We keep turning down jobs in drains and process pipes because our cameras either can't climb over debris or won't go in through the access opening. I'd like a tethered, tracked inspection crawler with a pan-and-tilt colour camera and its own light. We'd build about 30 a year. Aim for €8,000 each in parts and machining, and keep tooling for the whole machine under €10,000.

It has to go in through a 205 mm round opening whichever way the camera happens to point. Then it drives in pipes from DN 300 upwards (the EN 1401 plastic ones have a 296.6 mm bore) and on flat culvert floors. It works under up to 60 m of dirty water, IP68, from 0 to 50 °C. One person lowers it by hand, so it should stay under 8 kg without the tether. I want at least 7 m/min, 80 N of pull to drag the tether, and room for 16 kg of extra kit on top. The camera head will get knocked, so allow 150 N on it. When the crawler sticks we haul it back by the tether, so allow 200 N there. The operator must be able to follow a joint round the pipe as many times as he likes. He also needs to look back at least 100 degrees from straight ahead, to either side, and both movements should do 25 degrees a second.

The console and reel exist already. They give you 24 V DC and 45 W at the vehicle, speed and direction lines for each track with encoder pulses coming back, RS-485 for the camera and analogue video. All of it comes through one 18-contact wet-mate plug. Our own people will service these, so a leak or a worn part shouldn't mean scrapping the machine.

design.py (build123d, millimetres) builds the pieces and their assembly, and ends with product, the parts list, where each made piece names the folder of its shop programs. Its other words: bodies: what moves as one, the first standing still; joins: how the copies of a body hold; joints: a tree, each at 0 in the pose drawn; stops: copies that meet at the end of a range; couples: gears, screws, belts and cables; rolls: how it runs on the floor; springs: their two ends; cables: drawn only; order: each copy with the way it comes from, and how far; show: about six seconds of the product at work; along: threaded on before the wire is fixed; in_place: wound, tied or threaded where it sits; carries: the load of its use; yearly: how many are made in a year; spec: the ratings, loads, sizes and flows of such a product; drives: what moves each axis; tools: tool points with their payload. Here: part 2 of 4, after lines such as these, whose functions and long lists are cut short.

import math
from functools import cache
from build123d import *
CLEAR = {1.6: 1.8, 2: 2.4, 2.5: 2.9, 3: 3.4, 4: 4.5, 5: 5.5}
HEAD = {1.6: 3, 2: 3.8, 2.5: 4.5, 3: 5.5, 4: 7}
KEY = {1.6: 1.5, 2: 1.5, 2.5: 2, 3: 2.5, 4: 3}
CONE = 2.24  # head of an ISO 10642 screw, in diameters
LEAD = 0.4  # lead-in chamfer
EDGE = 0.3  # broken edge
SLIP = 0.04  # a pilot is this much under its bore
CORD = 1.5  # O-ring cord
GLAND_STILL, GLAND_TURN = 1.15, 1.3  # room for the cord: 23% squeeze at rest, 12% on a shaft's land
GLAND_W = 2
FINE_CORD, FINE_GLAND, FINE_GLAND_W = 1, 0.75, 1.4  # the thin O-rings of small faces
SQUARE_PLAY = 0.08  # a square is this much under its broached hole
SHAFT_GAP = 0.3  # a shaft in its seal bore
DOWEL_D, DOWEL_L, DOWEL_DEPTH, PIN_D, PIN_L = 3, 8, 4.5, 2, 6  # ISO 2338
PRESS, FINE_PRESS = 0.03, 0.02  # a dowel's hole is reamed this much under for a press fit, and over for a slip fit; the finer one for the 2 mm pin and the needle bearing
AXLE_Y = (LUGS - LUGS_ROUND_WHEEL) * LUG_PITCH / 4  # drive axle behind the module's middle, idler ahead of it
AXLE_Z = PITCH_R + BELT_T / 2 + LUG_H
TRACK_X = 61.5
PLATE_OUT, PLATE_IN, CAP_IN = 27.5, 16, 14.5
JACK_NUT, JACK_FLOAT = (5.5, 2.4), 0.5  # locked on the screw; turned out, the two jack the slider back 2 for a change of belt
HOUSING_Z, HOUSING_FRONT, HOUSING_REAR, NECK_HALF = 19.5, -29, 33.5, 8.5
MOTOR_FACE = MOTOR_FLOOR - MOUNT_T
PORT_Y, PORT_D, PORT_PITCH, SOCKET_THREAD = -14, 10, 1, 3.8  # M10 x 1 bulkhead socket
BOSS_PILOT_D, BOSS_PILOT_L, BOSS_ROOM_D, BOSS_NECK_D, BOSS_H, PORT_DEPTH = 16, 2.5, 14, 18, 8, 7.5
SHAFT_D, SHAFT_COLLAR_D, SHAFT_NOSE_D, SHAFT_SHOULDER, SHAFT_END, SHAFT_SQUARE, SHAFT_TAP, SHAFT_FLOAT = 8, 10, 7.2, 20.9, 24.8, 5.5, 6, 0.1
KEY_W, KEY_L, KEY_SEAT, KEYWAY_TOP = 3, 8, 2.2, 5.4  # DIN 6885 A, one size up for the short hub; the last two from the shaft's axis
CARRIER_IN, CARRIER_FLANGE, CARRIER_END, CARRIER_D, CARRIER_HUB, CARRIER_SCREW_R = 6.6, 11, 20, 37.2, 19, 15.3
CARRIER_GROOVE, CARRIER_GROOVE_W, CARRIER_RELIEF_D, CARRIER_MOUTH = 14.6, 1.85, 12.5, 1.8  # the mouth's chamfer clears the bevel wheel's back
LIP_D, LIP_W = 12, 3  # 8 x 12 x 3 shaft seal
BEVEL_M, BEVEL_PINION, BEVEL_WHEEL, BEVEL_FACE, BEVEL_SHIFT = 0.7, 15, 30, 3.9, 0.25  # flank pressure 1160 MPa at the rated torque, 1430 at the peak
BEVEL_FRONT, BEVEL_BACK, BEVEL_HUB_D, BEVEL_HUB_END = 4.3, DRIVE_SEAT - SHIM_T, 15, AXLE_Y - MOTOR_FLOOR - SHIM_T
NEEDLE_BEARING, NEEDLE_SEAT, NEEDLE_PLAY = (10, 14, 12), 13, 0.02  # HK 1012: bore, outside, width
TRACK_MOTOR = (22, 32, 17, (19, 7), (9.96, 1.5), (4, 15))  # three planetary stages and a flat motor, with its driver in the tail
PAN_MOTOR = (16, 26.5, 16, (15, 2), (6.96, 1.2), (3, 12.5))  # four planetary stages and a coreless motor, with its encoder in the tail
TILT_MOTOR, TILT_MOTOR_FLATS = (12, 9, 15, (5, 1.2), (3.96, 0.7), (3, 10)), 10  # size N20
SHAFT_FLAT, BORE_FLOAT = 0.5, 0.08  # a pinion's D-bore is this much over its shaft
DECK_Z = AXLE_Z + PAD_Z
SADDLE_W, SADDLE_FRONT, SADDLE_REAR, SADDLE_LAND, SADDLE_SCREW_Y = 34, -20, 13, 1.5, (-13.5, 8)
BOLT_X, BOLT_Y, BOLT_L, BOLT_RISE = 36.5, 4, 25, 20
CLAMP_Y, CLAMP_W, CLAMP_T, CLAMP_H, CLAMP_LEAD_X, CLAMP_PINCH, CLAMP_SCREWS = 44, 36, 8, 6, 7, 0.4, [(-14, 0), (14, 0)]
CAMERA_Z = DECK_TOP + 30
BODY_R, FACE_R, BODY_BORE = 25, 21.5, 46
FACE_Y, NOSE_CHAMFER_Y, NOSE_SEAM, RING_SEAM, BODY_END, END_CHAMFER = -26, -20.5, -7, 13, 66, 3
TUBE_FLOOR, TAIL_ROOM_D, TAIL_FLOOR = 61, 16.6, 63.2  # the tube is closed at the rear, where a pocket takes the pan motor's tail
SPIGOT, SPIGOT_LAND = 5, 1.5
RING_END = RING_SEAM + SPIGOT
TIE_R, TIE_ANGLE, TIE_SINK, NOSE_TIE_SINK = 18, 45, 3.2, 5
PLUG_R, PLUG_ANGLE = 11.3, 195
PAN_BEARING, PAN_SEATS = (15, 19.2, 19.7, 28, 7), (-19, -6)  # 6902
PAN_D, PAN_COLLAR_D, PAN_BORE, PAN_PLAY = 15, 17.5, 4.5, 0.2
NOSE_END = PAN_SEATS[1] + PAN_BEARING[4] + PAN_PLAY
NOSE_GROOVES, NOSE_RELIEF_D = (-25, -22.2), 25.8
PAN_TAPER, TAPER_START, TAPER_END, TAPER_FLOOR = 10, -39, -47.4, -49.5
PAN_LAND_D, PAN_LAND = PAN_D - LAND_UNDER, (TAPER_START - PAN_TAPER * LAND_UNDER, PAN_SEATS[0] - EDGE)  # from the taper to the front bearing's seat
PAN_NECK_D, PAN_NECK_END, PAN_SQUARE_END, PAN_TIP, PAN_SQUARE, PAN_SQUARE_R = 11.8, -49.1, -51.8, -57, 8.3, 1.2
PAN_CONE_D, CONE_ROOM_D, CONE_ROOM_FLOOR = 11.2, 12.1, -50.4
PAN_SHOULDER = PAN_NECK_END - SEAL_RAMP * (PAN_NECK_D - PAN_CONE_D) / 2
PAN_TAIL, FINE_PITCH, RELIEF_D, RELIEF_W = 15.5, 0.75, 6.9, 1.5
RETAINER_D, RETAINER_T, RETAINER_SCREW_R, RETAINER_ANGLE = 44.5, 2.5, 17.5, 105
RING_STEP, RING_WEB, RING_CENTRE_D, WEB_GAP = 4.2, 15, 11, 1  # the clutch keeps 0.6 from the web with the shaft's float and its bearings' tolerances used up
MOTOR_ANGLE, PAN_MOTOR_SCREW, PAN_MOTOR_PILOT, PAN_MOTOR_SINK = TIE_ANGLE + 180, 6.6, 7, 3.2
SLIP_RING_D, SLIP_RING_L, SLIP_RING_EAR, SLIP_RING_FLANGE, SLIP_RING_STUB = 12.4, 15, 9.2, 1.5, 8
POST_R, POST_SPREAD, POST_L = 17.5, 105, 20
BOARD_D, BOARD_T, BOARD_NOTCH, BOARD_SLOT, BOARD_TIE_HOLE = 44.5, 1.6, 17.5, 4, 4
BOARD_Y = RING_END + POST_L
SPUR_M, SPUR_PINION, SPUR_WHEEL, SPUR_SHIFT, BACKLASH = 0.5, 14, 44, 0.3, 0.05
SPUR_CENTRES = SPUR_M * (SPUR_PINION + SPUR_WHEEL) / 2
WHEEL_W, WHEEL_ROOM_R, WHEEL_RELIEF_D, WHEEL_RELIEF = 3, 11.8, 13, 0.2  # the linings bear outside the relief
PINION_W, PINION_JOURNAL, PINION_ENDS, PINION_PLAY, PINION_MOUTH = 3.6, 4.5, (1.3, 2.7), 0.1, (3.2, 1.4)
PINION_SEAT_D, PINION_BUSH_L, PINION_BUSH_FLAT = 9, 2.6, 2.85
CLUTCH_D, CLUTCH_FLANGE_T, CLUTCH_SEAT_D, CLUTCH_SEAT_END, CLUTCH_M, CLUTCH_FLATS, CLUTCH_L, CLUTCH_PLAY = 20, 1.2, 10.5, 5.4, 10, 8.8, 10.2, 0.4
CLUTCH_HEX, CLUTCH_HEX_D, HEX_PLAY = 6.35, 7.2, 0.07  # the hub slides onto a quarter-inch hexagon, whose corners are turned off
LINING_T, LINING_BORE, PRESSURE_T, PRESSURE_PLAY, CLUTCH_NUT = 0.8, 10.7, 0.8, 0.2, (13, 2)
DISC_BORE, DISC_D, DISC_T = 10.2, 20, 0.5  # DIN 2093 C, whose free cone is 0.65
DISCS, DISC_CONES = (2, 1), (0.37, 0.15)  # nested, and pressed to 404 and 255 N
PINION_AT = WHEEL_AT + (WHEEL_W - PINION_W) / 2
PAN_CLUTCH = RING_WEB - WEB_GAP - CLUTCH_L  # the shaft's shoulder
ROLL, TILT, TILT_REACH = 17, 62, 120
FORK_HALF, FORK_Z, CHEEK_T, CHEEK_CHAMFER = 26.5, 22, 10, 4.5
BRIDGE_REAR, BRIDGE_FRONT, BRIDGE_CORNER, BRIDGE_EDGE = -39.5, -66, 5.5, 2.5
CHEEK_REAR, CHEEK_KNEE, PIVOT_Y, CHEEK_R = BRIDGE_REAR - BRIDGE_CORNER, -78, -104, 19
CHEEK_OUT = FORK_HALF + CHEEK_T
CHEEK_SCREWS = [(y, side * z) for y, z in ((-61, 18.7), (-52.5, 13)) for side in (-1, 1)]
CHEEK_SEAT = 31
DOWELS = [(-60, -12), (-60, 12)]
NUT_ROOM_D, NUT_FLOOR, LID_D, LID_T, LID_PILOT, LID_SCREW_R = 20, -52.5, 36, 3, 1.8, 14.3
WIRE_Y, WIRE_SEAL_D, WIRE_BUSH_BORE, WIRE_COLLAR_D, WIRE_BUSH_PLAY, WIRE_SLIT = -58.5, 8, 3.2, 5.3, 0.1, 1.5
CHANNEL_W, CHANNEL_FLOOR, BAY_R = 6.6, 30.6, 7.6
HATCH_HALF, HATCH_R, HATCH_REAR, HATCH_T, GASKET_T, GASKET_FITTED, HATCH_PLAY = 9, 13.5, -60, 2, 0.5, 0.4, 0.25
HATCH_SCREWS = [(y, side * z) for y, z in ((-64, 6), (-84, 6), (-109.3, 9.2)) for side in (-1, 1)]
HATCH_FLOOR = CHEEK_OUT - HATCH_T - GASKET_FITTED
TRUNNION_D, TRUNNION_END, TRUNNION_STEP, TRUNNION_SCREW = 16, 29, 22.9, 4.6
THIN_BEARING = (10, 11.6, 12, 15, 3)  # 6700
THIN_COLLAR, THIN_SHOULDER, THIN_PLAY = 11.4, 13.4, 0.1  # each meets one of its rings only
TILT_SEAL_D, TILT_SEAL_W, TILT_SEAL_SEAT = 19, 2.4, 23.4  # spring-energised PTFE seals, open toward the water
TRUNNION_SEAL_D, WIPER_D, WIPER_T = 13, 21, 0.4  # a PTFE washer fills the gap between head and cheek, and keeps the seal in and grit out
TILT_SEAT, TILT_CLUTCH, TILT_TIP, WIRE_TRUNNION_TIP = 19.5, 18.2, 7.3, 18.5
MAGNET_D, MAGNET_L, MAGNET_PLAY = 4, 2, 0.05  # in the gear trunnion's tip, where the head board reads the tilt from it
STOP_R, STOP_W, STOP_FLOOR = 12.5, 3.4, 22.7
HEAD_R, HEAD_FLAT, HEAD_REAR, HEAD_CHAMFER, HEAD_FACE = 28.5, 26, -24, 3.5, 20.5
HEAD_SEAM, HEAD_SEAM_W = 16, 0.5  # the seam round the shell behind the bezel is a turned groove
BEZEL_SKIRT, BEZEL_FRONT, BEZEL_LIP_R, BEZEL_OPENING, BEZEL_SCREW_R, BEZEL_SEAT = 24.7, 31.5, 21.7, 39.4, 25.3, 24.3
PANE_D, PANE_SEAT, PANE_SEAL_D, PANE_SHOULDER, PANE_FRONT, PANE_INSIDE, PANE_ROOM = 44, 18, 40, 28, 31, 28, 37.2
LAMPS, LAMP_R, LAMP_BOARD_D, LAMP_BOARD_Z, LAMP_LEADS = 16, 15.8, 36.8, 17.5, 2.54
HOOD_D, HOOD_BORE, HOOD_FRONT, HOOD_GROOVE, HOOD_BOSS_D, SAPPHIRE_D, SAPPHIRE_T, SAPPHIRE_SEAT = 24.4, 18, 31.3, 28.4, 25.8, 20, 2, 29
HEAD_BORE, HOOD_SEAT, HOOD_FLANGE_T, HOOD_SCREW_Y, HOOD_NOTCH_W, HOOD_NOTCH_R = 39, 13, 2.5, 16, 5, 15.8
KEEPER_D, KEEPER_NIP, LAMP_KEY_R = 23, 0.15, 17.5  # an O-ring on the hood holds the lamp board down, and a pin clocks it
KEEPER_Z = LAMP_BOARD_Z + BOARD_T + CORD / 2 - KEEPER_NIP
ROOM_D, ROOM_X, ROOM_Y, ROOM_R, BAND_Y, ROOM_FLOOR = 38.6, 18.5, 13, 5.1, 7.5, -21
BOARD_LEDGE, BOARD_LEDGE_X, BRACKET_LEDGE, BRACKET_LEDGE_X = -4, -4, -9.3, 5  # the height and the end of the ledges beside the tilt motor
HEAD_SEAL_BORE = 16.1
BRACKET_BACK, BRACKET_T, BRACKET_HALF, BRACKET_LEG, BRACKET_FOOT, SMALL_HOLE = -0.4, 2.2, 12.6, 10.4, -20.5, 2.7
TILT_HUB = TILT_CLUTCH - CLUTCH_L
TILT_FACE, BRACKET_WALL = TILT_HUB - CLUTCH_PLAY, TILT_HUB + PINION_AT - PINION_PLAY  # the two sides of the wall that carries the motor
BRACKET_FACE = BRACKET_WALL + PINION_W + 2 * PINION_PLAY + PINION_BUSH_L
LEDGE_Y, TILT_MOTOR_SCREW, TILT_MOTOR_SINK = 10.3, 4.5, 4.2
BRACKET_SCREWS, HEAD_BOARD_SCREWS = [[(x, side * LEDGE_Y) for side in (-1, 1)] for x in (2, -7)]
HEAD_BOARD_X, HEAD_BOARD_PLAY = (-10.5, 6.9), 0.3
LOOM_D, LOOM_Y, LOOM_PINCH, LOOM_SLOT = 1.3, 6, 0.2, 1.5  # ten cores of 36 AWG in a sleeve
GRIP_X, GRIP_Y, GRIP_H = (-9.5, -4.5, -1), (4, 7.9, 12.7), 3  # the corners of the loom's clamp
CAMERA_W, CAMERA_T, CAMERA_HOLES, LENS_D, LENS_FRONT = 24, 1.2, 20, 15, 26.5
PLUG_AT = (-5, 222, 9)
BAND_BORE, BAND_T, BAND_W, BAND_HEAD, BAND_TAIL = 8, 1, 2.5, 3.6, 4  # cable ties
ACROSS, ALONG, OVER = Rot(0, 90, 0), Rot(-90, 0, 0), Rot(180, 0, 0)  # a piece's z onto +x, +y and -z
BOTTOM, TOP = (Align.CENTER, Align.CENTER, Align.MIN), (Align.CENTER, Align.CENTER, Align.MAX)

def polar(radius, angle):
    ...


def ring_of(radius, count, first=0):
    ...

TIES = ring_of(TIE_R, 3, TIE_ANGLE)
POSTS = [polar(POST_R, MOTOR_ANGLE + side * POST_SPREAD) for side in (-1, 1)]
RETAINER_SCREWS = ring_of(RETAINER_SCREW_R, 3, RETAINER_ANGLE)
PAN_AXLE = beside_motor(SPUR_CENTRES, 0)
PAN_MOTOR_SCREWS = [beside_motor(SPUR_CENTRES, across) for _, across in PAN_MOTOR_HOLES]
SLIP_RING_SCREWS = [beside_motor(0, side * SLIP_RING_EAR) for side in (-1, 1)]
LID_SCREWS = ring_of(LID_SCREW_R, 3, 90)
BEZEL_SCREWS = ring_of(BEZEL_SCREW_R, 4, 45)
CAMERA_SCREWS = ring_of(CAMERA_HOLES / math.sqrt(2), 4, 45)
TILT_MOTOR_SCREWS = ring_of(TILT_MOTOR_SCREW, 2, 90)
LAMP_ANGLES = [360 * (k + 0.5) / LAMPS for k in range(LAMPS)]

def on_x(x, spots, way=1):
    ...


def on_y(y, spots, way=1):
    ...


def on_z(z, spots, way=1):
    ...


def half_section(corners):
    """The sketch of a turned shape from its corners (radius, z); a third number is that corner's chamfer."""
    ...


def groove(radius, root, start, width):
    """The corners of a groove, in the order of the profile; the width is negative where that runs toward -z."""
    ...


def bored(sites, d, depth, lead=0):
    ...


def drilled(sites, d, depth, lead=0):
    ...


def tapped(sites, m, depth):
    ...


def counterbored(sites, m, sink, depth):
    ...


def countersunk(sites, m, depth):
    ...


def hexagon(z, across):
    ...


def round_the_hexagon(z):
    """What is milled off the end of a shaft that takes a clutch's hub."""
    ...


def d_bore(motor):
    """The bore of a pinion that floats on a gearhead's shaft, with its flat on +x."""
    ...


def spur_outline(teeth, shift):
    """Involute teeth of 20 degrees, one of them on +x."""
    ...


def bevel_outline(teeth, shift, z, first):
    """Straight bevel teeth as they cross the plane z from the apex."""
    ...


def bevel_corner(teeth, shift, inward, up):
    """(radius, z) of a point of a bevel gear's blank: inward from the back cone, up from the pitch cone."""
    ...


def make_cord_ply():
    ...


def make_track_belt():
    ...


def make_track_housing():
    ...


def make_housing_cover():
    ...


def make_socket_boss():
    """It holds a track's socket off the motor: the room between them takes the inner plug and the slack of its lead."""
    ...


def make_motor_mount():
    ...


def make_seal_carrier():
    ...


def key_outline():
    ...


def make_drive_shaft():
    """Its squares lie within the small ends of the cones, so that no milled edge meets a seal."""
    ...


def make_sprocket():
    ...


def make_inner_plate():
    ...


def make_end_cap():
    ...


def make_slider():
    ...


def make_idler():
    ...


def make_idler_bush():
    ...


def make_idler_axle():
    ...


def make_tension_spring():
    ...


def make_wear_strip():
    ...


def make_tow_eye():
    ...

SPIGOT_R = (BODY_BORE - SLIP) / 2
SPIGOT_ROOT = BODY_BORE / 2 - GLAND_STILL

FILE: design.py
def make_nose():
    seat, floor, bore = PAN_BEARING[3] / 2, PAN_SEATS[0], (PAN_D + SHAFT_GAP) / 2
    grooves = [corner for z in NOSE_GROOVES[::-1] for corner in groove(bore, PAN_D / 2 + GLAND_TURN, z + CARRIER_GROOVE_W, -CARRIER_GROOVE_W)]
    with BuildPart() as nose:
        revolve(half_section([
            (bore, FACE_Y, 0.2), (FACE_R, FACE_Y), (BODY_R, NOSE_CHAMFER_Y), (BODY_R, NOSE_SEAM, EDGE), (SPIGOT_R, NOSE_SEAM),
            *groove(SPIGOT_R, SPIGOT_ROOT, NOSE_SEAM + SPIGOT_LAND, GLAND_W), (SPIGOT_R, NOSE_END, LEAD), (seat, NOSE_END, LEAD), (seat, floor),
            (NOSE_RELIEF_D / 2, floor), (NOSE_RELIEF_D / 2, floor - EDGE), (bore, floor - EDGE), *grooves]), Axis.Z)
        counterbored(on_z(FACE_Y, TIES, -1), 3, NOSE_TIE_SINK, NOSE_END - FACE_Y)
        bored(on_z(FACE_Y, [polar(PLUG_R, PLUG_ANGLE)], -1), 3, floor - FACE_Y)
        tapped(on_z(NOSE_END, RETAINER_SCREWS), 2.5, 4.5)
        tapped(on_y(BODY_R, [(0, SADDLE_SCREW_Y[0])]), 4, 6.5)
    return nose.part


def make_gear_ring():
    bore, web = BODY_BORE / 2, RING_END - RING_WEB
    with BuildPart() as ring:
        revolve(half_section([
            (bore, NOSE_SEAM, LEAD), (BODY_R, NOSE_SEAM, EDGE), (BODY_R, RING_SEAM, EDGE), (SPIGOT_R, RING_SEAM),
            *groove(SPIGOT_R, SPIGOT_ROOT, RING_SEAM + SPIGOT_LAND, GLAND_W), (SPIGOT_R, RING_END, LEAD), (RING_CENTRE_D / 2, RING_END),
            (RING_CENTRE_D / 2, RING_STEP), (bore, RING_STEP)]), Axis.Z)
        for spots, d in (([(0, 0)], 2 * WHEEL_ROOM_R), ([PAN_AXLE], PINION_SEAT_D), (PAN_MOTOR_SCREWS, PAN_MOTOR_SINK)):
            bored(on_z(RING_STEP, spots, -1), d, RING_WEB - RING_STEP)
        bored(on_z(RING_END, [PAN_AXLE]), PAN_MOTOR_PILOT, web)
        bored(on_z(RING_END, PAN_MOTOR_SCREWS), CLEAR[1.6], web)
        bored(on_z(RING_END, SLIP_RING_SCREWS), 2.5, web)
        bored(on_z(RING_END, TIES), 3, RING_END - RING_STEP)
        tapped(on_z(RING_END, POSTS), 2.5, 6)
        tapped(on_y(BODY_R, [(0, SADDLE_SCREW_Y[1])]), 4, 6.5)
    return ring.part


def make_body_tube():
    bore = BODY_BORE / 2
    with BuildPart() as body:
        revolve(half_section([(bore, RING_SEAM, LEAD), (BODY_R, RING_SEAM, EDGE), (BODY_R, BODY_END, END_CHAMFER), (PORT_D / 2, BODY_END),
                              (PORT_D / 2, TUBE_FLOOR), (bore, TUBE_FLOOR)]), Axis.Z)
        bored(on_z(TUBE_FLOOR, [PAN_AXLE], -1), TAIL_ROOM_D, TAIL_FLOOR - TUBE_FLOOR)
        counterbored(on_z(BODY_END, TIES), 3, TIE_SINK, BODY_END - TUBE_FLOOR)
    return body.part


def taper(y):
    """The radius of the pan shaft's taper."""
    return (PAN_D + (y - TAPER_START) / PAN_TAPER) / 2


PAN_COLLAR = (PAN_SEATS[0] + PAN_BEARING[4], PAN_SEATS[1])


def make_pan_shaft():
    """Its neck and square pass clear through the nose's O-rings, which then climb the taper. The square lies within the cone's small end, so that no milled edge meets the neck's O-ring."""
    r, land, neck, cone, tail = PAN_D / 2, PAN_LAND_D / 2, PAN_NECK_D / 2, PAN_CONE_D / 2, CLUTCH_HEX_D / 2
    with BuildPart() as shaft:
        revolve(half_section([
            (PAN_BORE / 2, PAN_TIP), (4, PAN_TIP, 0.5), *groove(4, RELIEF_D / 2, PAN_SQUARE_END - RELIEF_W, RELIEF_W)[:3], (cone, PAN_SQUARE_END, LEAD), (cone, PAN_SHOULDER), (neck, PAN_NECK_END),
            (neck, TAPER_END), (taper(TAPER_END), TAPER_END, 0.2), (land, PAN_LAND[0]), (land, PAN_LAND[1]), (r, PAN_LAND[1]),
            *groove(r, PAN_COLLAR_D / 2, PAN_COLLAR[0], PAN_COLLAR[1] - PAN_COLLAR[0]),
            (r, PAN_CLUTCH, LEAD), (tail, PAN_CLUTCH), (tail, PAN_TAIL, LEAD), (PAN_BORE / 2, PAN_TAIL)]), Axis.Z)
        with BuildSketch(Plane.XY.offset(PAN_SHOULDER)):
            Circle(PAN_D)
            RectangleRounded(PAN_SQUARE - SQUARE_PLAY, PAN_SQUARE - SQUARE_PLAY, PAN_SQUARE_R, mode=Mode.SUBTRACT)
        extrude(amount=PAN_SQUARE_END - PAN_SHOULDER, mode=Mode.SUBTRACT)
        extrude(round_the_hexagon(PAN_CLUTCH), PAN_TAIL - PAN_CLUTCH, dir=(0, 0, 1), mode=Mode.SUBTRACT)
    return shaft.part


def make_bearing_retainer():
    with BuildPart() as retainer:
        Cylinder(RETAINER_D / 2, RETAINER_T, align=BOTTOM)
        bored(on_z(RETAINER_T, [(0, 0)]), NOSE_RELIEF_D, RETAINER_T)
        bored(on_z(RETAINER_T, TIES), CLEAR[3], RETAINER_T)
        countersunk(on_z(RETAINER_T, RETAINER_SCREWS), 2.5, RETAINER_T)
    return retainer.part


def make_clutch_hub():
    flange, seat, thread = CLUTCH_D / 2, (CLUTCH_SEAT_D - SLIP) / 2, CLUTCH_M / 2
    with BuildPart() as hub:
        revolve(half_section([(0, 0), (flange, 0), (flange, CLUTCH_FLANGE_T), (seat, CLUTCH_FLANGE_T), (seat, CLUTCH_SEAT_END - EDGE),
                              (thread, CLUTCH_SEAT_END), (thread, CLUTCH_L, EDGE), (0, CLUTCH_L)]), Axis.Z)
        with BuildSketch(Plane.XY.offset(CLUTCH_SEAT_END)):
            Circle(CLUTCH_M)
            Rectangle(CLUTCH_SEAT_D, CLUTCH_FLATS, mode=Mode.SUBTRACT)
        extrude(amount=CLUTCH_L, mode=Mode.SUBTRACT)
        extrude(hexagon(0, CLUTCH_HEX), CLUTCH_L, mode=Mode.SUBTRACT)
    return hub.part


def make_clutch_lining():
    with BuildPart() as lining:
        Cylinder(CLUTCH_D / 2, LINING_T, align=BOTTOM)
        bored(on_z(LINING_T, [(0, 0)]), LINING_BORE, LINING_T)
    return lining.part


def make_pressure_washer():
    """It is keyed on the hub's flats, so that only the linings slip."""
    with BuildPart() as washer:
        Cylinder(DISC_D / 2, PRESSURE_T, align=BOTTOM)
        with BuildSketch():
            Circle((CLUTCH_M + PRESSURE_PLAY) / 2)
            Rectangle(DISC_D, CLUTCH_FLATS + PRESSURE_PLAY, mode=Mode.INTERSECT)
        extrude(amount=PRESSURE_T, mode=Mode.SUBTRACT)
    return washer.part


def make_spur_wheel():
    with BuildPart() as wheel:
        extrude(spur_outline(SPUR_WHEEL, -SPUR_SHIFT), WHEEL_W)
        bored(on_z(WHEEL_W, [(0, 0)]) + on_z(0, [(0, 0)], -1), WHEEL_RELIEF_D, WHEEL_RELIEF)
        bored(on_z(WHEEL_W - WHEEL_RELIEF, [(0, 0)]), CLUTCH_SEAT_D, WHEEL_W, EDGE)
    return wheel.part


def make_spur_pinion():
    """Its short end faces the gearhead, and is opened for the round root of the shaft."""
    journal, start, end = (PINION_JOURNAL - SLIP) / 2, -PINION_ENDS[0], PINION_W + PINION_ENDS[1]
    with BuildPart() as pinion:
        extrude(spur_outline(SPUR_PINION, SPUR_SHIFT), PINION_W)
        revolve(half_section([(0, start), (journal, start, 0.1), (journal, end, 0.2), (0, end)]), Axis.Z)
        extrude(d_bore(PAN_MOTOR), end, both=True, mode=Mode.SUBTRACT)
        bored(on_z(start, [(0, 0)], -1), *PINION_MOUTH)
    return pinion.part


def make_pinion_bush():
    bore, seat = PINION_JOURNAL / 2, (PINION_SEAT_D - SLIP) / 2
    with BuildPart() as bush:
        revolve(half_section([(bore, 0), (seat, 0, EDGE), (seat, PINION_BUSH_L), (bore, PINION_BUSH_L)]), Axis.Z)
        with Locations((PINION_BUSH_FLAT, 0, 0)):
            Box(seat, PINION_SEAT_D, PINION_BUSH_L, align=(Align.MIN, Align.CENTER, Align.MIN), mode=Mode.SUBTRACT)
    return bush.part


def control_board_outline():
    """Round, with a notch for the pan motor on +y and a slot for the slip ring's leads."""
    with BuildSketch() as sketch:
        Circle(BOARD_D / 2)
        with Locations((0, SPUR_CENTRES + BOARD_NOTCH / 2)):
            SlotCenterToCenter(BOARD_NOTCH, BOARD_NOTCH, rotation=90, mode=Mode.SUBTRACT)
        with Locations((0, SPUR_CENTRES / 2)):
            SlotCenterToCenter(SPUR_CENTRES, BOARD_SLOT, rotation=90, mode=Mode.SUBTRACT)
    return sketch.sketch


BOARD_TIES = ring_of(TIE_R, 3, 270)
BOARD_POSTS = [polar(POST_R, 90 + side * POST_SPREAD) for side in (-1, 1)]


def make_control_board():
    with BuildPart() as board:
        extrude(control_board_outline(), BOARD_T)
        bored(on_z(BOARD_T, BOARD_TIES), BOARD_TIE_HOLE, BOARD_T)
        bored(on_z(BOARD_T, BOARD_POSTS), SMALL_HOLE, BOARD_T)
    return board.part


# Fork
def make_fork_bridge():
    with BuildPart() as bridge:
        with BuildSketch() as plan:
            with Locations((0, (BRIDGE_REAR + BRIDGE_FRONT) / 2)):
                Rectangle(2 * FORK_HALF, BRIDGE_REAR - BRIDGE_FRONT)
            chamfer(plan.vertices().group_by(Axis.Y)[-1], BRIDGE_CORNER)
        extrude(amount=FORK_Z, both=True)
        with BuildSketch(Plane.YZ):
            with Locations((BRIDGE_REAR, -FORK_Z), (BRIDGE_REAR, FORK_Z)):
                RegularPolygon(BRIDGE_EDGE, 4)
        extrude(amount=FORK_HALF, both=True, mode=Mode.SUBTRACT)
        front = on_y(BRIDGE_FRONT, [(0, 0)], -1)
        bored(front, LID_D + 0.4, LID_T)
        bored(front, NUT_ROOM_D + 2 * GLAND_W, LID_T + GLAND_STILL)
        bored(front, NUT_ROOM_D, NUT_FLOOR - BRIDGE_FRONT)
        tapped(on_y(BRIDGE_FRONT + LID_T, LID_SCREWS, -1), 2.5, 4)
        with BuildSketch():
            Polygon((0, BRIDGE_REAR), (0, TAPER_FLOOR), (taper(TAPER_FLOOR), TAPER_FLOOR), (taper(BRIDGE_REAR - EDGE), BRIDGE_REAR - EDGE), (taper(BRIDGE_REAR) + EDGE, BRIDGE_REAR), align=None)
        revolve(axis=Axis.Y, mode=Mode.SUBTRACT)
        bored(on_y(TAPER_FLOOR, [(0, 0)]), CONE_ROOM_D, TAPER_FLOOR - CONE_ROOM_FLOOR)
        with BuildSketch(Plane.XZ.offset(-CONE_ROOM_FLOOR)):
            RectangleRounded(PAN_SQUARE, PAN_SQUARE, PAN_SQUARE_R)
        extrude(amount=CONE_ROOM_FLOOR - NUT_FLOOR, mode=Mode.SUBTRACT)
        for side in (-1, 1):
            tapped(on_x(side * FORK_HALF, CHEEK_SCREWS, side), 2.5, 4.5)
            drilled(on_x(side * FORK_HALF, DOWELS, side), DOWEL_D - PRESS, DOWEL_DEPTH + 1)
        bored(on_x(-FORK_HALF, [(WIRE_Y, 0)], -1), PAN_BORE, FORK_HALF)
        with BuildSketch(Plane.YZ.offset(-FORK_HALF)):
            with Locations((WIRE_Y, 0)):
                Circle(WIRE_SEAL_D / 2 + GLAND_W)
                Circle(WIRE_SEAL_D / 2, mode=Mode.SUBTRACT)
        extrude(amount=GLAND_STILL, mode=Mode.SUBTRACT)
    return bridge.part


def make_bridge_lid():
    pilot = (NUT_ROOM_D - SLIP) / 2
    with BuildPart() as lid:
        revolve(half_section([(0, -LID_PILOT), (pilot, -LID_PILOT, EDGE), (pilot, 0), (LID_D / 2, 0), (LID_D / 2, LID_T, EDGE), (0, LID_T)]), Axis.Z)
        countersunk(on_z(LID_T, LID_SCREWS), 2.5, LID_T)
    return lid.part


def hatch_outline(plane, grow=0):
    with BuildSketch(plane) as sketch:
        with Locations(((HATCH_REAR + PIVOT_Y) / 2, 0)):
            SlotCenterToCenter(HATCH_REAR - PIVOT_Y, 2 * (HATCH_HALF + grow))
        with Locations((PIVOT_Y, 0)):
            Circle(HATCH_R + grow)
        fillet(sketch.vertices().filter_by_position(Axis.X, PIVOT_Y + 1, PIVOT_Y + HATCH_R), 4 - grow)
    return sketch.sketch


def channel_outline(plane):
    with BuildSketch(plane) as sketch:
        with Locations(((WIRE_Y + PIVOT_Y) / 2, 0)):
            SlotCenterToCenter(WIRE_Y - PIVOT_Y, CHANNEL_W)
        with Locations((PIVOT_Y, 0)):
            Circle(BAY_R)
    return sketch.sketch


TRUNNION_SCREWS = [(PIVOT_Y, -TRUNNION_SCREW), (PIVOT_Y, TRUNNION_SCREW)]


def cheek(wired):
    run = CHEEK_KNEE - PIVOT_Y
    tangent = polar(CHEEK_R, math.degrees(math.atan2(FORK_Z, run) + math.acos(CHEEK_R / math.hypot(run, FORK_Z))))
    with BuildPart() as plate:
        with BuildSketch(Plane.YZ.offset(FORK_HALF)):
            with BuildLine():
                Polyline((PIVOT_Y + tangent[0], tangent[1]), (CHEEK_KNEE, FORK_Z), (CHEEK_REAR, FORK_Z), (CHEEK_REAR, -FORK_Z), (CHEEK_KNEE, -FORK_Z), (PIVOT_Y + tangent[0], -tangent[1]))
                ThreePointArc((PIVOT_Y + tangent[0], -tangent[1]), (PIVOT_Y - CHEEK_R, 0), (PIVOT_Y + tangent[0], tangent[1]))
            make_face()
        extrude(amount=CHEEK_T, dir=(1, 0, 0))
        chamfer(plate.faces().sort_by(Axis.X)[-1].edges(), CHEEK_CHAMFER)
        counterbored(on_x(CHEEK_OUT, CHEEK_SCREWS), 2.5, CHEEK_OUT - CHEEK_SEAT, CHEEK_T)
        drilled(on_x(FORK_HALF, DOWELS, -1), DOWEL_D + PRESS, DOWEL_DEPTH + 0.5)
        bored(on_x(FORK_HALF, [(PIVOT_Y, 0)], -1), TRUNNION_D, TRUNNION_END - FORK_HALF, EDGE)
        if wired:
            extrude(hatch_outline(Plane.YZ.offset(HATCH_FLOOR), HATCH_PLAY), CHEEK_T, dir=(1, 0, 0), mode=Mode.SUBTRACT)
            extrude(channel_outline(Plane.YZ.offset(CHANNEL_FLOOR)), CHEEK_T, dir=(1, 0, 0), mode=Mode.SUBTRACT)
            bored(on_x(CHEEK_OUT, [(WIRE_Y, 0), (PIVOT_Y, 0)]), PAN_BORE, CHEEK_T)
            bored(on_x(FORK_HALF, [(WIRE_Y, 0)], -1), WIRE_COLLAR_D, TRUNNION_END - FORK_HALF)
            bored(on_x(CHEEK_OUT, TRUNNION_SCREWS), CLEAR[2.5], CHEEK_T)
            tapped(on_x(HATCH_FLOOR, HATCH_SCREWS), 2, 4.3)
        else:
            counterbored(on_x(CHEEK_OUT, TRUNNION_SCREWS), 2.5, CHEEK_OUT - CHANNEL_FLOOR, CHEEK_T)
            drilled(on_x(FORK_HALF, [(PIVOT_Y + STOP_R, 0)], -1), DOWEL_D - PRESS, DOWEL_DEPTH + 1.5)
    return plate.part


def make_gear_cheek():
    return cheek(wired=False)


def make_wire_cheek():
    return cheek(wired=True)


def make_channel_cover():
    with BuildPart() as cover:
        extrude(hatch_outline(Plane.XY), HATCH_T)
        countersunk(on_z(HATCH_T, HATCH_SCREWS), 2, HATCH_T)
    return cover.part


def make_channel_gasket():
    with BuildPart() as gasket:
        extrude(hatch_outline(Plane.XY), GASKET_T)
        bored(on_z(GASKET_T, HATCH_SCREWS), CLEAR[2], GASKET_T)
    return gasket.part


def trunnion(inner_end, outer_end, hexagon_from=None):
    """The pivot of the head; z is the distance from the head's middle."""
    r, journal, shoulder = (TRUNNION_D - SLIP / 2) / 2, THIN_BEARING[0] / 2, TILT_SEAT + THIN_BEARING[4] + THIN_PLAY
    with BuildPart() as pivot:
        revolve(half_section([
            *inner_end, (journal, shoulder), (THIN_COLLAR / 2, shoulder), (THIN_COLLAR / 2, TRUNNION_STEP), (r, TRUNNION_STEP, 0.2), *outer_end(r)]), Axis.Z)
        tapped(on_z(TRUNNION_END, [(-TRUNNION_SCREW, 0), (TRUNNION_SCREW, 0)]), 2.5, 4.1)
        if hexagon_from:
            extrude(round_the_hexagon(hexagon_from), hexagon_from - TILT_TIP, dir=(0, 0, -1), mode=Mode.SUBTRACT)  # right out to the tip, or the hub would not go on
    return pivot.part


def make_gear_trunnion():
    pocket, floor = (MAGNET_D + MAGNET_PLAY) / 2, TILT_TIP + MAGNET_L
    inner = [(0, floor), (pocket, floor), (pocket, TILT_TIP), (CLUTCH_HEX_D / 2, TILT_TIP, 0.8), (CLUTCH_HEX_D / 2, TILT_CLUTCH), (THIN_BEARING[0] / 2, TILT_CLUTCH, EDGE)]
    return trunnion(inner, lambda r: [(r, TRUNNION_END, EDGE), (0, TRUNNION_END)], hexagon_from=TILT_CLUTCH)


def make_wire_trunnion():
    bore, step = PAN_BORE / 2, TRUNNION_END - FINE_GLAND
    inner = [(bore, WIRE_TRUNNION_TIP, LEAD), (THIN_BEARING[0] / 2, WIRE_TRUNNION_TIP, LEAD)]
    return trunnion(inner, lambda r: [(r, step, EDGE), (TRUNNION_SEAL_D / 2, step), (TRUNNION_SEAL_D / 2, TRUNNION_END),
                                      (WIRE_COLLAR_D / 2, TRUNNION_END), (WIRE_COLLAR_D / 2, FORK_HALF), (bore, FORK_HALF)])


def make_wire_bush():
    """It lines a wire hole through the cheek, and is caught by its collar. The loom snaps in through the slit once its plug has passed; z as on the trunnions."""
    bore, r, collar = WIRE_BUSH_BORE / 2, (PAN_BORE - WIRE_BUSH_PLAY) / 2, (WIRE_COLLAR_D - WIRE_BUSH_PLAY) / 2
    with BuildPart() as bush:
        revolve(half_section([(bore, WIRE_TRUNNION_TIP, EDGE), (r, WIRE_TRUNNION_TIP), *groove(r, collar, FORK_HALF, TRUNNION_END - FORK_HALF - WIRE_BUSH_PLAY),
                              (r, CHANNEL_FLOOR), (bore, CHANNEL_FLOOR, EDGE)]), Axis.Z)
        Box(PAN_BORE, WIRE_SLIT, CHEEK_OUT, align=(Align.MIN, Align.CENTER, Align.MIN), mode=Mode.SUBTRACT)
    return bush.part


# Head; z runs along the lens
def head_room(z, ledge_end=None):
    """The room in the head at a height: whole, or without the two ledges beside the motor's band, which end at an x."""
    with BuildSketch(Plane.XY.offset(z)) as sketch:
        Circle(ROOM_D / 2)
        Rectangle(2 * ROOM_X, 2 * ROOM_Y, mode=Mode.INTERSECT)
        if ledge_end:
            with Locations((ledge_end, -BAND_Y - ROOM_Y / 2), (ledge_end, BAND_Y + ROOM_Y / 2)):
                Rectangle(HEAD_BORE, ROOM_Y, align=(Align.MAX, Align.CENTER), mode=Mode.SUBTRACT)
        offset(amount=-ROOM_R)
        offset(amount=ROOM_R)
    return sketch.sketch


ROOM_LEVELS = ((HOOD_SEAT, BOARD_LEDGE, None), (BOARD_LEDGE, BRACKET_LEDGE, BOARD_LEDGE_X), (BRACKET_LEDGE, ROOM_FLOOR, BRACKET_LEDGE_X))


def stop_groove():
    """The stop pin runs in it, and meets its ends."""
    with BuildSketch(Plane.YZ.offset(STOP_FLOOR)) as sketch:
        with BuildLine(mode=Mode.PRIVATE) as track:
            CenterArc((0, 0), STOP_R, 270 - TILT_REACH, 2 * TILT_REACH)
        SlotArc(track.edge(), STOP_W)
    return sketch.sketch


def make_head_shell():
    ledge = HEAD_BORE / 2
    with BuildPart() as shell:
        revolve(half_section([(0, HEAD_REAR), (HEAD_R, HEAD_REAR, HEAD_CHAMFER), *groove(HEAD_R, HEAD_R - EDGE, HEAD_SEAM, HEAD_SEAM_W), (HEAD_R, HEAD_FACE, EDGE),
                              (PANE_D / 2, HEAD_FACE, EDGE), (PANE_D / 2, PANE_SEAT), (ledge, PANE_SEAT), (ledge, HOOD_SEAT), (0, HOOD_SEAT)]), Axis.Z)
        Box(2 * HEAD_FLAT, 3 * HEAD_R, 3 * HEAD_R, mode=Mode.INTERSECT)
        for top, floor, ledge_end in ROOM_LEVELS:
            extrude(head_room(floor, ledge_end), top - floor, dir=(0, 0, 1), mode=Mode.SUBTRACT)
        for side in (-1, 1):
            pivot = on_x(side * HEAD_FLAT, [(0, 0)], side)
            bored(pivot, TILT_SEAL_D, HEAD_FLAT - TILT_SEAL_SEAT, LEAD)
            bored(pivot, HEAD_SEAL_BORE, HEAD_FLAT - TILT_SEAT - THIN_BEARING[4])
            bored(pivot, THIN_BEARING[3], HEAD_FLAT - TILT_SEAT)
            bored(pivot, THIN_SHOULDER, HEAD_FLAT - ROOM_X + 1)
        extrude(stop_groove(), HEAD_R, dir=(1, 0, 0), mode=Mode.SUBTRACT)
        tapped(on_z(HEAD_FACE, BEZEL_SCREWS), 2.5, 5.5)
        tapped(on_z(HOOD_SEAT, [(0, -HOOD_SCREW_Y), (0, HOOD_SCREW_Y)]), 2.5, 5)
        tapped(on_z(BRACKET_LEDGE, BRACKET_SCREWS) + on_z(BOARD_LEDGE, HEAD_BOARD_SCREWS), 2.5, 6.3)
    return shell.part


def make_bezel():
    bore, opening = PANE_D / 2, BEZEL_OPENING / 2
    with BuildPart() as bezel:
        revolve(half_section([(bore, HEAD_FACE, EDGE), (HEAD_R, HEAD_FACE, EDGE), (HEAD_R, BEZEL_SKIRT), (BEZEL_LIP_R, BEZEL_FRONT),
                              (opening, BEZEL_FRONT, 0.5), (opening, PANE_SHOULDER), (bore, PANE_SHOULDER)]), Axis.Z)
        Box(2 * HEAD_FLAT, 3 * HEAD_R, 3 * HEAD_R, mode=Mode.INTERSECT)
        counterbored(on_z(BEZEL_FRONT, BEZEL_SCREWS), 2.5, BEZEL_FRONT - BEZEL_SEAT, BEZEL_FRONT - HEAD_FACE)
    return bezel.part


def make_lamp_window():
    rim, boss, bore, step = PANE_D / 2 - 0.1, BEZEL_OPENING / 2 - 0.15, HOOD_D / 2 + 0.05, PANE_SEAT + GLAND_STILL
    with BuildPart() as window:
        revolve(half_section([
            (PANE_ROOM / 2, PANE_SEAT), (PANE_SEAL_D / 2, PANE_SEAT), (PANE_SEAL_D / 2, step), (rim, step), (rim, PANE_SHOULDER - 0.1, EDGE), (boss, PANE_SHOULDER - 0.1),
            (boss, PANE_FRONT, EDGE), (bore, PANE_FRONT), (bore, PANE_INSIDE, LEAD), (PANE_ROOM / 2, PANE_INSIDE, 1.7)]), Axis.Z)
    return window.part


def make_lens_hood():
    """It carries camera and lamps, and keeps their light apart."""
    r, flange, top = HOOD_D / 2, (HEAD_BORE - 0.1) / 2, HOOD_SEAT + HOOD_FLANGE_T
    with BuildPart() as hood:
        revolve(half_section([
            (HOOD_BORE / 2, HOOD_SEAT, EDGE), (flange, HOOD_SEAT, EDGE), (flange, top), (HOOD_BOSS_D / 2, top), (HOOD_BOSS_D / 2, LAMP_BOARD_Z), (r, LAMP_BOARD_Z),
            *groove(r, KEEPER_D / 2, KEEPER_Z + CORD / 2 - GLAND_W, GLAND_W), *groove(r, r - GLAND_STILL + 0.05, HOOD_GROOVE, GLAND_W), (r, HOOD_FRONT, LEAD), (SAPPHIRE_D / 2 + 0.05, HOOD_FRONT, 0.2),
            (SAPPHIRE_D / 2 + 0.05, SAPPHIRE_SEAT), (HOOD_BORE / 2, SAPPHIRE_SEAT)]), Axis.Z)
        with BuildSketch(Plane.XY.offset(HOOD_SEAT)):
            with Locations((-HOOD_NOTCH_R - HOOD_NOTCH_W, 0)):
                SlotCenterToCenter(2 * HOOD_NOTCH_W, HOOD_NOTCH_W)
        extrude(amount=HOOD_FLANGE_T, mode=Mode.SUBTRACT)
        countersunk(on_z(top, [(0, -HOOD_SCREW_Y), (0, HOOD_SCREW_Y)]), 2.5, HOOD_FLANGE_T)
        bored(on_z(top, CAMERA_SCREWS), 2, HOOD_FLANGE_T)
        bored(on_z(top, [(LAMP_KEY_R, 0)]), PIN_D - FINE_PRESS, HOOD_FLANGE_T)
    return hood.part


LAMP_BOARD_BORE, LAMP_HOLE = HOOD_D + 0.2, 0.9
LAMP_WIRE_R, LAMP_WIRE_ANGLE, LAMP_WIRE_HOLE = (14.4, 17.2), 337.5, 0.7  # the pads keep 0.8 from the hood's boss, and lie half a turn from its notch

def make_lamp_board():
    with BuildPart() as board:
        with BuildSketch():
            Circle(LAMP_BOARD_D / 2)
            with Locations((LAMP_KEY_R + PIN_D, 0)):
                SlotCenterToCenter(2 * PIN_D, PIN_D + 0.3, mode=Mode.SUBTRACT)
        extrude(amount=BOARD_T)
        bored(on_z(BOARD_T, [(0, 0)]), LAMP_BOARD_BORE, BOARD_T)
        bored([Rot(0, 0, a) * Pos(LAMP_R, side * LAMP_LEADS / 2, BOARD_T) for a in LAMP_ANGLES for side in (-1, 1)], LAMP_HOLE, BOARD_T)
        bored(on_z(BOARD_T, [polar(r, LAMP_WIRE_ANGLE) for r in LAMP_WIRE_R]), LAMP_WIRE_HOLE, BOARD_T)
    return board.part


def make_tilt_bracket():
    """Its wall carries the motor and one end of the pinion; a bush in its face carries the other."""
    axle, screws, top = [(0, -SPUR_CENTRES)], [(y, -SPUR_CENTRES) for _, y in TILT_MOTOR_SCREWS], BRACKET_LEDGE + BRACKET_T
    with BuildPart() as bracket:
        with Locations((TILT_FACE, 0, top)):
            Box(TILT_FACE - BRACKET_BACK, 2 * BRACKET_HALF, BRACKET_T, align=(Align.MAX, Align.CENTER, Align.MAX))
            Box(BRACKET_FACE - TILT_FACE, 2 * BRACKET_LEG, top - BRACKET_FOOT, align=(Align.MIN, Align.CENTER, Align.MAX))
        # The clutch lies in this cradle until the trunnion is pushed through it, and is then caught by it.
        bored(on_x(BRACKET_FACE, [(0, 0)]), CLUTCH_D + 2 * CLUTCH_PLAY, BRACKET_FACE - TILT_FACE)
        for spots, d in (([(0, 0)], 2 * WHEEL_ROOM_R), (axle, PINION_SEAT_D), (screws, TILT_MOTOR_SINK)):
            bored(on_x(BRACKET_FACE, spots), d, BRACKET_FACE - BRACKET_WALL)
        bored(on_x(BRACKET_WALL, axle), PINION_JOURNAL, BRACKET_WALL - TILT_FACE)
        countersunk(on_x(BRACKET_WALL, screws), 1.6, BRACKET_WALL - TILT_FACE)
        bored(on_z(top, BRACKET_SCREWS), SMALL_HOLE, BRACKET_T)
    return bracket.part


def make_head_board():
    with BuildPart() as board:
        with BuildSketch():
            add(head_room(0))
            offset(amount=-HEAD_BOARD_PLAY)
            with Locations((sum(HEAD_BOARD_X) / 2, 0)):
                Rectangle(HEAD_BOARD_X[1] - HEAD_BOARD_X[0], 2 * ROOM_Y, mode=Mode.INTERSECT)
        extrude(amount=BOARD_T)
        bored(on_z(BOARD_T, HEAD_BOARD_SCREWS), SMALL_HOLE, BOARD_T)
    return board.part


def make_loom_clamp():
    """It pinches the loom against the head board, between its coil and its plug; the shell's wall keeps it from turning."""
    (back, knee, front), (toe, heel, wall) = GRIP_X, GRIP_Y
    with BuildPart() as clamp:
        with BuildSketch() as outline:
            Polygon((back, heel), (knee, heel), (knee, toe), (front, toe), (front, wall), (back, wall), align=None)
            fillet(outline.vertices().sort_by_distance((knee, heel, 0))[0], 1.6)
        extrude(amount=GRIP_H)
        with Locations((0, LOOM_Y, 0)):
            Box(-2 * back, LOOM_SLOT, LOOM_D - LOOM_PINCH, align=BOTTOM, mode=Mode.SUBTRACT)
        bored(on_z(GRIP_H, HEAD_BOARD_SCREWS[1:]), SMALL_HOLE, GRIP_H)
    return clamp.part


# Bought parts
@cache
def tube(bore, outside, length):
    with BuildPart() as part:
        with BuildSketch():
            Circle(outside / 2)
            if bore:
                Circle(bore / 2, mode=Mode.SUBTRACT)
        extrude(amount=length)
    return part.part


def inner_ring(bearing):
    return tube(bearing[0], bearing[1], bearing[4])


def outer_ring(bearing):
    return tube(bearing[2], bearing[3], bearing[4])


@cache
def o_ring(bore, cord=CORD):
    with BuildPart() as ring:
        Torus((bore + cord) / 2, cord / 2)
    return ring.part


@cache
def cap_screw(m, length):
    with BuildPart() as screw:
        revolve(half_section([(0, -length), (m / 2, -length, 0.12 * m), (m / 2, 0), (HEAD[m] / 2, 0), (HEAD[m] / 2, m, 0.1 * m), (0, m)]), Axis.Z)
        extrude(hexagon(m, KEY[m]), -0.55 * m, mode=Mode.SUBTRACT)
    return screw.part


@cache
def sunk_screw(m, length):
    with BuildPart() as screw:
        revolve(half_section([(0, -length), (m / 2, -length, 0.1 * m), (m / 2, (1 - CONE) * m / 2), (CONE * m / 2, 0), (0, 0)]), Axis.Z)
        extrude(hexagon(0, 0.63 * m), -0.44 * m, mode=Mode.SUBTRACT)
    return screw.part


@cache
def button_screw(m, length):
    with BuildPart() as screw:
        revolve(half_section([(0, -length), (m / 2, -length, 0.12 * m), (m / 2, 0), (0.95 * m, 0), (0.95 * m, 0.55 * m), (0, 0.55 * m)]), Axis.Z)
        fillet(screw.edges().group_by(Axis.Z)[-1], 0.48 * m)
        extrude(hexagon(0.55 * m, 2 * m / 3), -0.35 * m, mode=Mode.SUBTRACT)
    return screw.part


def make_chock_bolt():
    with BuildPart() as bolt:
        revolve(half_section([(0, -BOLT_L), (2.5, -BOLT_L, 0.6), (2.5, 0), (4.25, 0), (4.25, 3.3, LEAD), (0, 3.3)]), Axis.Z)
        with Locations((0, 0, 3.3)):
            Box(1.2, 9, 1.5, align=TOP, mode=Mode.SUBTRACT)
    return bolt.part


def nut(m, across, height):
    rim, edge = across * 0.6, min(across / 10, height / 3)
    with BuildPart() as part:
        extrude(hexagon(0, across), height)
        revolve(half_section([(m / 2, 0), (rim, 0, edge), (rim, height, edge), (m / 2, height)]), Axis.Z, mode=Mode.INTERSECT)
    return part.part


@cache
def dowel(d, length):
    with BuildPart() as pin:
        revolve(half_section([(0, 0), (d / 2, 0, 0.1 * d), (d / 2, length, 0.1 * d), (0, length)]), Axis.Z)
    return pin.part


def make_wheel_key():
    with BuildPart() as key:
        extrude(key_outline(), KEY_W, dir=(1, 0, 0))
    return key.part


def disc_spring(cone):
    with BuildPart() as disc:
        revolve(half_section([(DISC_BORE / 2, cone), (DISC_D / 2, 0), (DISC_D / 2, DISC_T), (DISC_BORE / 2, cone + DISC_T)]), Axis.Z)
    return disc.part


def make_tilt_seal():
    """Its jacket, with the inner lip as it stands free; the spring between the lips is not drawn"""
    r, rim, heel, lip, nip = TRUNNION_D / 2, TILT_SEAL_D / 2, 0.8, 0.35, 0.2
    with BuildPart() as seal:
        revolve(half_section([(r + 0.1, 0), (rim - 0.05, 0), (rim + 0.03, TILT_SEAL_W), (rim - lip, TILT_SEAL_W), (rim - lip, heel),
                              (r + lip, heel), (r + lip - nip, TILT_SEAL_W), (r - nip, TILT_SEAL_W)]), Axis.Z)
    return seal.part


def make_lip_seal():
    r, rim = SHAFT_D / 2, LIP_D / 2 + 0.05
    with BuildPart() as seal:
        revolve(half_section([(r + 0.3, 0), (rim, 0), (rim, LIP_W), (rim - 0.7, LIP_W), (rim - 0.7, 0.8), (r + 0.7, 0.8), (r + 0.6, 2.5), (r - 0.1, 2.2)]), Axis.Z)
    return seal.part


def make_bevel_wheel():
    corner = lambda inward, up: bevel_corner(BEVEL_WHEEL, -BEVEL_SHIFT, inward, up)
    bore, hub, heel, toe = SHAFT_D / 2, BEVEL_HUB_D / 2, corner(0, -1.2), corner(BEVEL_FACE, -0.9)
    with BuildPart() as wheel:
        loft([bevel_outline(BEVEL_WHEEL, -BEVEL_SHIFT, z, 270 + 180 / BEVEL_WHEEL) for z in (2.6, CARRIER_IN)], ruled=True)
        revolve(half_section([(bore, BEVEL_FRONT), (toe[0], BEVEL_FRONT), corner(BEVEL_FACE, 0.8), corner(0, 0.8), heel, (bore, heel[1])]), Axis.Z, mode=Mode.INTERSECT)
        revolve(half_section([(bore, heel[1]), (hub + BEVEL_BACK - heel[1], heel[1]), (hub, BEVEL_BACK), (bore, BEVEL_BACK)]), Axis.Z)
        Box(KEYWAY_TOP, KEY_W, BEVEL_BACK, align=(Align.MIN, Align.CENTER, Align.MIN), mode=Mode.SUBTRACT)
    return wheel.part


def make_bevel_pinion():
    corner = lambda inward, up: bevel_corner(BEVEL_PINION, BEVEL_SHIFT, inward, up)
    journal, heel, toe = NEEDLE_BEARING[0] / 2, corner(0, -1), corner(BEVEL_FACE, -0.7)
    with BuildPart() as pinion:
        loft([bevel_outline(BEVEL_PINION, BEVEL_SHIFT, z, 0) for z in (6, 11.5)], ruled=True)
        revolve(half_section([(0, toe[1]), toe, corner(BEVEL_FACE, 1.1), corner(0, 1.1), heel, (0, heel[1])]), Axis.Z, mode=Mode.INTERSECT)
        revolve(half_section([(0, heel[1]), heel, (journal, heel[1] + 1), (journal, BEVEL_HUB_END, LEAD), (0, BEVEL_HUB_END)]), Axis.Z)
        extrude(d_bore(TRACK_MOTOR), BEVEL_HUB_END, mode=Mode.SUBTRACT)
    return pinion.part


def gearmotor_case(sizes, screws, m, depth):
    """Face at z = 0, shaft toward +z."""
    d, gearhead, motor, tail, boss, shaft = sizes
    r, back = d / 2, -gearhead - motor
    with BuildPart() as case:
        revolve(half_section([
            (0, back - tail[1]), (tail[0] / 2, back - tail[1], EDGE), (tail[0] / 2, back), (r - 0.1, back, 0.2), (r - 0.1, -gearhead), (r, -gearhead),
            (r, 0, 0.2), (boss[0] / 2, 0), (boss[0] / 2, boss[1]), (shaft[0] / 2 + 0.02, boss[1]), (shaft[0] / 2 + 0.02, -6.1), (0, -6.1)]), Axis.Z)
        bored(on_z(0, screws), m, depth)
    return case.part


def make_tilt_gearmotor():
    d, gearbox, motor, tail, boss, shaft = TILT_MOTOR
    with BuildPart() as case:
        Cylinder(d / 2, gearbox + motor, align=TOP)
        Box(TILT_MOTOR_FLATS, d, gearbox + motor, align=TOP, mode=Mode.INTERSECT)
        Box(TILT_MOTOR_FLATS, d, gearbox, align=TOP)
        Cylinder(tail[0] / 2, gearbox + motor + tail[1], align=TOP)
        Cylinder(boss[0] / 2, boss[1], align=BOTTOM)
        bored(on_z(boss[1], [(0, 0)]), shaft[0] + 0.04, boss[1] + 6.1)
        bored(on_z(0, TILT_MOTOR_SCREWS), 1.6, 2.5)
    return case.part


def gearmotor_shaft(sizes):
    (d, length), boss = sizes[5], sizes[4]
    with BuildPart() as shaft:
        revolve(half_section([(0, -6), (d / 2, -6), (d / 2, length, EDGE), (0, length)]), Axis.Z)
        with Locations((d / 2 - SHAFT_FLAT, 0, boss[1] + 1)):
            Box(d, d, length, align=(Align.MIN, Align.CENTER, Align.MIN), mode=Mode.SUBTRACT)
    return shaft.part


SOCKET_HEX, SOCKET_END, SLEEVE_D, SLEEVE_START, SLEEVE_END, BOOT_END = 5, 11, 13, 6, 16.5, 22.5
HEADER = (8, 3, 6.2)  # on the socket's back, with the inner lead's plug in it


def make_bulkhead_socket():
    r = PORT_D / 2
    with BuildPart() as fitting:
        extrude(hexagon(0, 14), SOCKET_HEX)
        revolve(half_section([(0, -SOCKET_THREAD), (r, -SOCKET_THREAD, LEAD), (r, SOCKET_END, LEAD), (0, SOCKET_END)]), Axis.Z)
        revolve(half_section([(r, 0), (r + FINE_GLAND_W, 0), (r + FINE_GLAND_W, FINE_GLAND), (r, FINE_GLAND)]), Axis.Z, mode=Mode.SUBTRACT)
        with Locations((0, 0, -SOCKET_THREAD)):
            Box(*HEADER, align=TOP)
    return fitting.part


def make_lead_plug():
    r, sleeve = PORT_D / 2, SLEEVE_D / 2
    with BuildPart() as plug:
        revolve(half_section([(0, SOCKET_END), (r, SOCKET_END), (r, SLEEVE_START), (sleeve, SLEEVE_START, LEAD), (sleeve, SLEEVE_END, LEAD), (4.5, SLEEVE_END), (3, BOOT_END), (0, BOOT_END)]), Axis.Z)
    return plug.part


def make_tether_plug():
    with BuildPart() as plug:
        revolve(half_section([(0, 0), (6, 0), (8, 12), (8, 30), (PLUG_AT[2], 30, 0.5), (PLUG_AT[2], 44, 0.5), (6.5, 44), (6.5, 38), (0, 38)]), Axis.Z)
    return plug.part


def make_cable_tie():
    with BuildPart() as tie:
        with BuildSketch():
            Circle(BAND_BORE / 2 + BAND_T)
            Circle(BAND_BORE / 2, mode=Mode.SUBTRACT)
            with Locations((-BAND_BORE / 2 - BAND_HEAD, 0)):
                Rectangle(BAND_TAIL, BAND_T, align=(Align.MAX, Align.CENTER))
        extrude(amount=BAND_W / 2, both=True)
        with Locations((-BAND_BORE / 2, 0, 0)):
            Box(BAND_HEAD, BAND_HEAD, BAND_W + 2 * BAND_T, align=(Align.MAX, Align.CENTER, Align.CENTER))
    return tie.part


def make_slip_ring():
    with BuildPart() as stator:
        Cylinder(SLIP_RING_D / 2, SLIP_RING_L, align=BOTTOM)
        with BuildSketch():
            SlotCenterToCenter(2 * SLIP_RING_EAR, 6, rotation=90)
        extrude(amount=SLIP_RING_FLANGE)
        bored(on_z(SLIP_RING_FLANGE, [(0, -SLIP_RING_EAR), (0, SLIP_RING_EAR)]), CLEAR[2.5], SLIP_RING_FLANGE)
        bored(on_z(0, [(0, 0)], -1), PAN_BORE - 0.06, 6.1)
    return stator.part


def make_slip_ring_rotor():
    with BuildPart() as rotor:
        revolve(half_section([(0, -SLIP_RING_STUB), (PAN_BORE / 2 - 0.05, -SLIP_RING_STUB, EDGE), (PAN_BORE / 2 - 0.05, 6), (0, 6)]), Axis.Z)
    return rotor.part


def make_board_post():
    with BuildPart() as post:
        extrude(hexagon(0, 5), POST_L)
        Cylinder(1.25, 5, align=TOP)
        bored(on_z(POST_L, [(0, 0)]), 2.5, 6)
    return post.part


def make_camera():
    """Its board bears on z = 0."""
    r, front = LENS_D / 2, LENS_FRONT - HOOD_SEAT
    with BuildPart() as camera:
        Box(CAMERA_W, CAMERA_W, CAMERA_T, align=TOP)
        with Locations((0, 0, -CAMERA_T)):
            Box(14, 14, 2, align=TOP)
        revolve(half_section([(0, 0), (r, 0), (r, 7), (6, 7), (6, front - 5), (r + 1, front - 5), (r + 1, front, LEAD), (r - 0.5, front), (r - 2.5, front - 1.2), (0, front - 0.6)]), Axis.Z)
        bored(on_z(0, CAMERA_SCREWS), 2.2, CAMERA_T)
    return camera.part


def make_lamp():
    with BuildPart() as lamp:
        Cylinder(2.5, 8.6, align=BOTTOM)
        fillet(lamp.edges().group_by(Axis.Z)[-1], 2.45)
        with Locations((0, -LAMP_LEADS / 2), (0, LAMP_LEADS / 2)):
            Box(0.5, 0.5, BOARD_T + 0.8, align=TOP)
    return lamp.part


# Places. The track modules are alike but for their outer plates: one is the other turned over, so that each has its +x inboard.
MODULES = [Pos(-TRACK_X, 0, AXLE_Z), Pos(TRACK_X, 0, AXLE_Z) * Rot(0, 180, 0)]
SIDES = [module * Rot(0, turn, 0) for module in MODULES for turn in (0, 180)]
DRIVE_ENDS = [side * Pos(0, AXLE_Y, 0) * ACROSS for side in SIDES]
IDLER_ENDS = [side * Pos(0, -AXLE_Y, 0) * ACROSS for side in SIDES]
DRIVES, IDLERS = DRIVE_ENDS[::2], IDLER_ENDS[::2]
TRACK_MOTORS = [module * Pos(0, MOTOR_FACE, 0) * ALONG for module in MODULES]
BEVEL_PINIONS = [module * Pos(0, AXLE_Y, 0) * ALONG * OVER for module in MODULES]
COVERS = [module * Pos(0, HOUSING_FRONT, 0) * ALONG for module in MODULES]
STRIPS = [side * Pos(0, 0, HOUSING_Z) for side in SIDES]
CLAMP = Pos(0, CLAMP_Y, DECK_Z)
# One tie holds the loop on the floor. The other binds the camera's lead to the clamped ones, so that no pull reaches its plug
BANDS = [Pos(-65.5, 189, BAND_BORE / 2 + BAND_T) * ALONG * Rot(0, 0, 20), Pos(6, 118, 28) * Rot(-130, 0, 0)]
BODY = Pos(0, 0, CAMERA_Z) * ALONG
BOSSES = [module * Pos(PLATE_IN, PORT_Y, 0) * ACROSS for module in MODULES]
PORTS = [boss * Pos(0, 0, BOSS_H) for boss in BOSSES] + [BODY * Pos(0, 0, BODY_END)]
WEB = BODY * Pos(0, 0, RING_END) * Rot(0, 0, MOTOR_ANGLE)
BOARD = BODY * Pos(0, 0, BOARD_Y) * Rot(0, 0, MOTOR_ANGLE - 90)
PAN_DRIVE = WEB * Pos(SPUR_CENTRES, 0, 0) * Rot(0, 180, 0)
FORK = Pos(0, 0, CAMERA_Z) * Rot(0, -ROLL, 0)
CHEEKS = [FORK, FORK * Rot(0, 180, 0)]
PIVOTS = [side * Pos(0, PIVOT_Y, 0) * ACROSS for side in CHEEKS]
LID = FORK * Pos(0, BRIDGE_FRONT + LID_T, 0) * ALONG * OVER
HATCH = CHEEKS[1] * Plane.YZ.offset(HATCH_FLOOR).location
HEAD_AT = FORK * Pos(0, PIVOT_Y, 0) * Rot(90 - TILT, 0, 0)
TILT_DRIVE = HEAD_AT * Pos(TILT_FACE, 0, -SPUR_CENTRES) * ACROSS * Rot(0, 0, 180)
HEAD_BOARD = HEAD_AT * Pos(0, 0, BOARD_LEDGE)
# A clutch's z runs from its flange to its nut. Its hub is clocked by the shaft, and its wheel by the mesh: +x toward the pinion, whose own +x points back.
HUBS = [FORK * ALONG * Pos(0, 0, PAN_CLUTCH + CLUTCH_L) * OVER, PIVOTS[0] * Pos(0, 0, TILT_HUB)]
MESHES = [BODY * Pos(0, 0, PAN_CLUTCH + CLUTCH_L) * Rot(0, 0, MOTOR_ANGLE) * OVER, HEAD_AT * Pos(TILT_HUB, 0, 0) * ACROSS]
PINIONS = [mesh * Pos(SPUR_CENTRES, 0, PINION_AT) * Rot(0, 0, 180) for mesh in MESHES]
PINION_BUSHES = [PINIONS[0] * Pos(0, 0, -PINION_PLAY - PINION_BUSH_L), *[place * Pos(0, 0, PINION_W + PINION_PLAY) for place in PINIONS]]

if __name__ == "__main__":
    belt, housing, cover, mount, carrier = make_track_belt(), make_track_housing(), make_housing_cover(), make_motor_mount(), make_seal_carrier()
    drive_shaft, sprocket, bevel_wheel, bevel_pinion, lip_seal = make_drive_shaft(), make_sprocket(), make_bevel_wheel(), make_bevel_pinion(), make_lip_seal()
    inner_plate, inner_cap, slider, strip, ply, boss, key = make_inner_plate(), make_end_cap(), make_slider(), make_wear_strip(), make_cord_ply(), make_socket_boss(), make_wheel_key()
    idler, bush, axle, spring, eye = make_idler(), make_idler_bush(), make_idler_axle(), make_tension_spring(), make_tow_eye()
    socket, plug, wire_bush, pinion_bush, tilt_seal = make_bulkhead_socket(), make_lead_plug(), make_wire_bush(), make_pinion_bush(), make_tilt_seal()
    jack_nut, pan_disc = nut(3, *JACK_NUT), disc_spring(DISC_CONES[0])
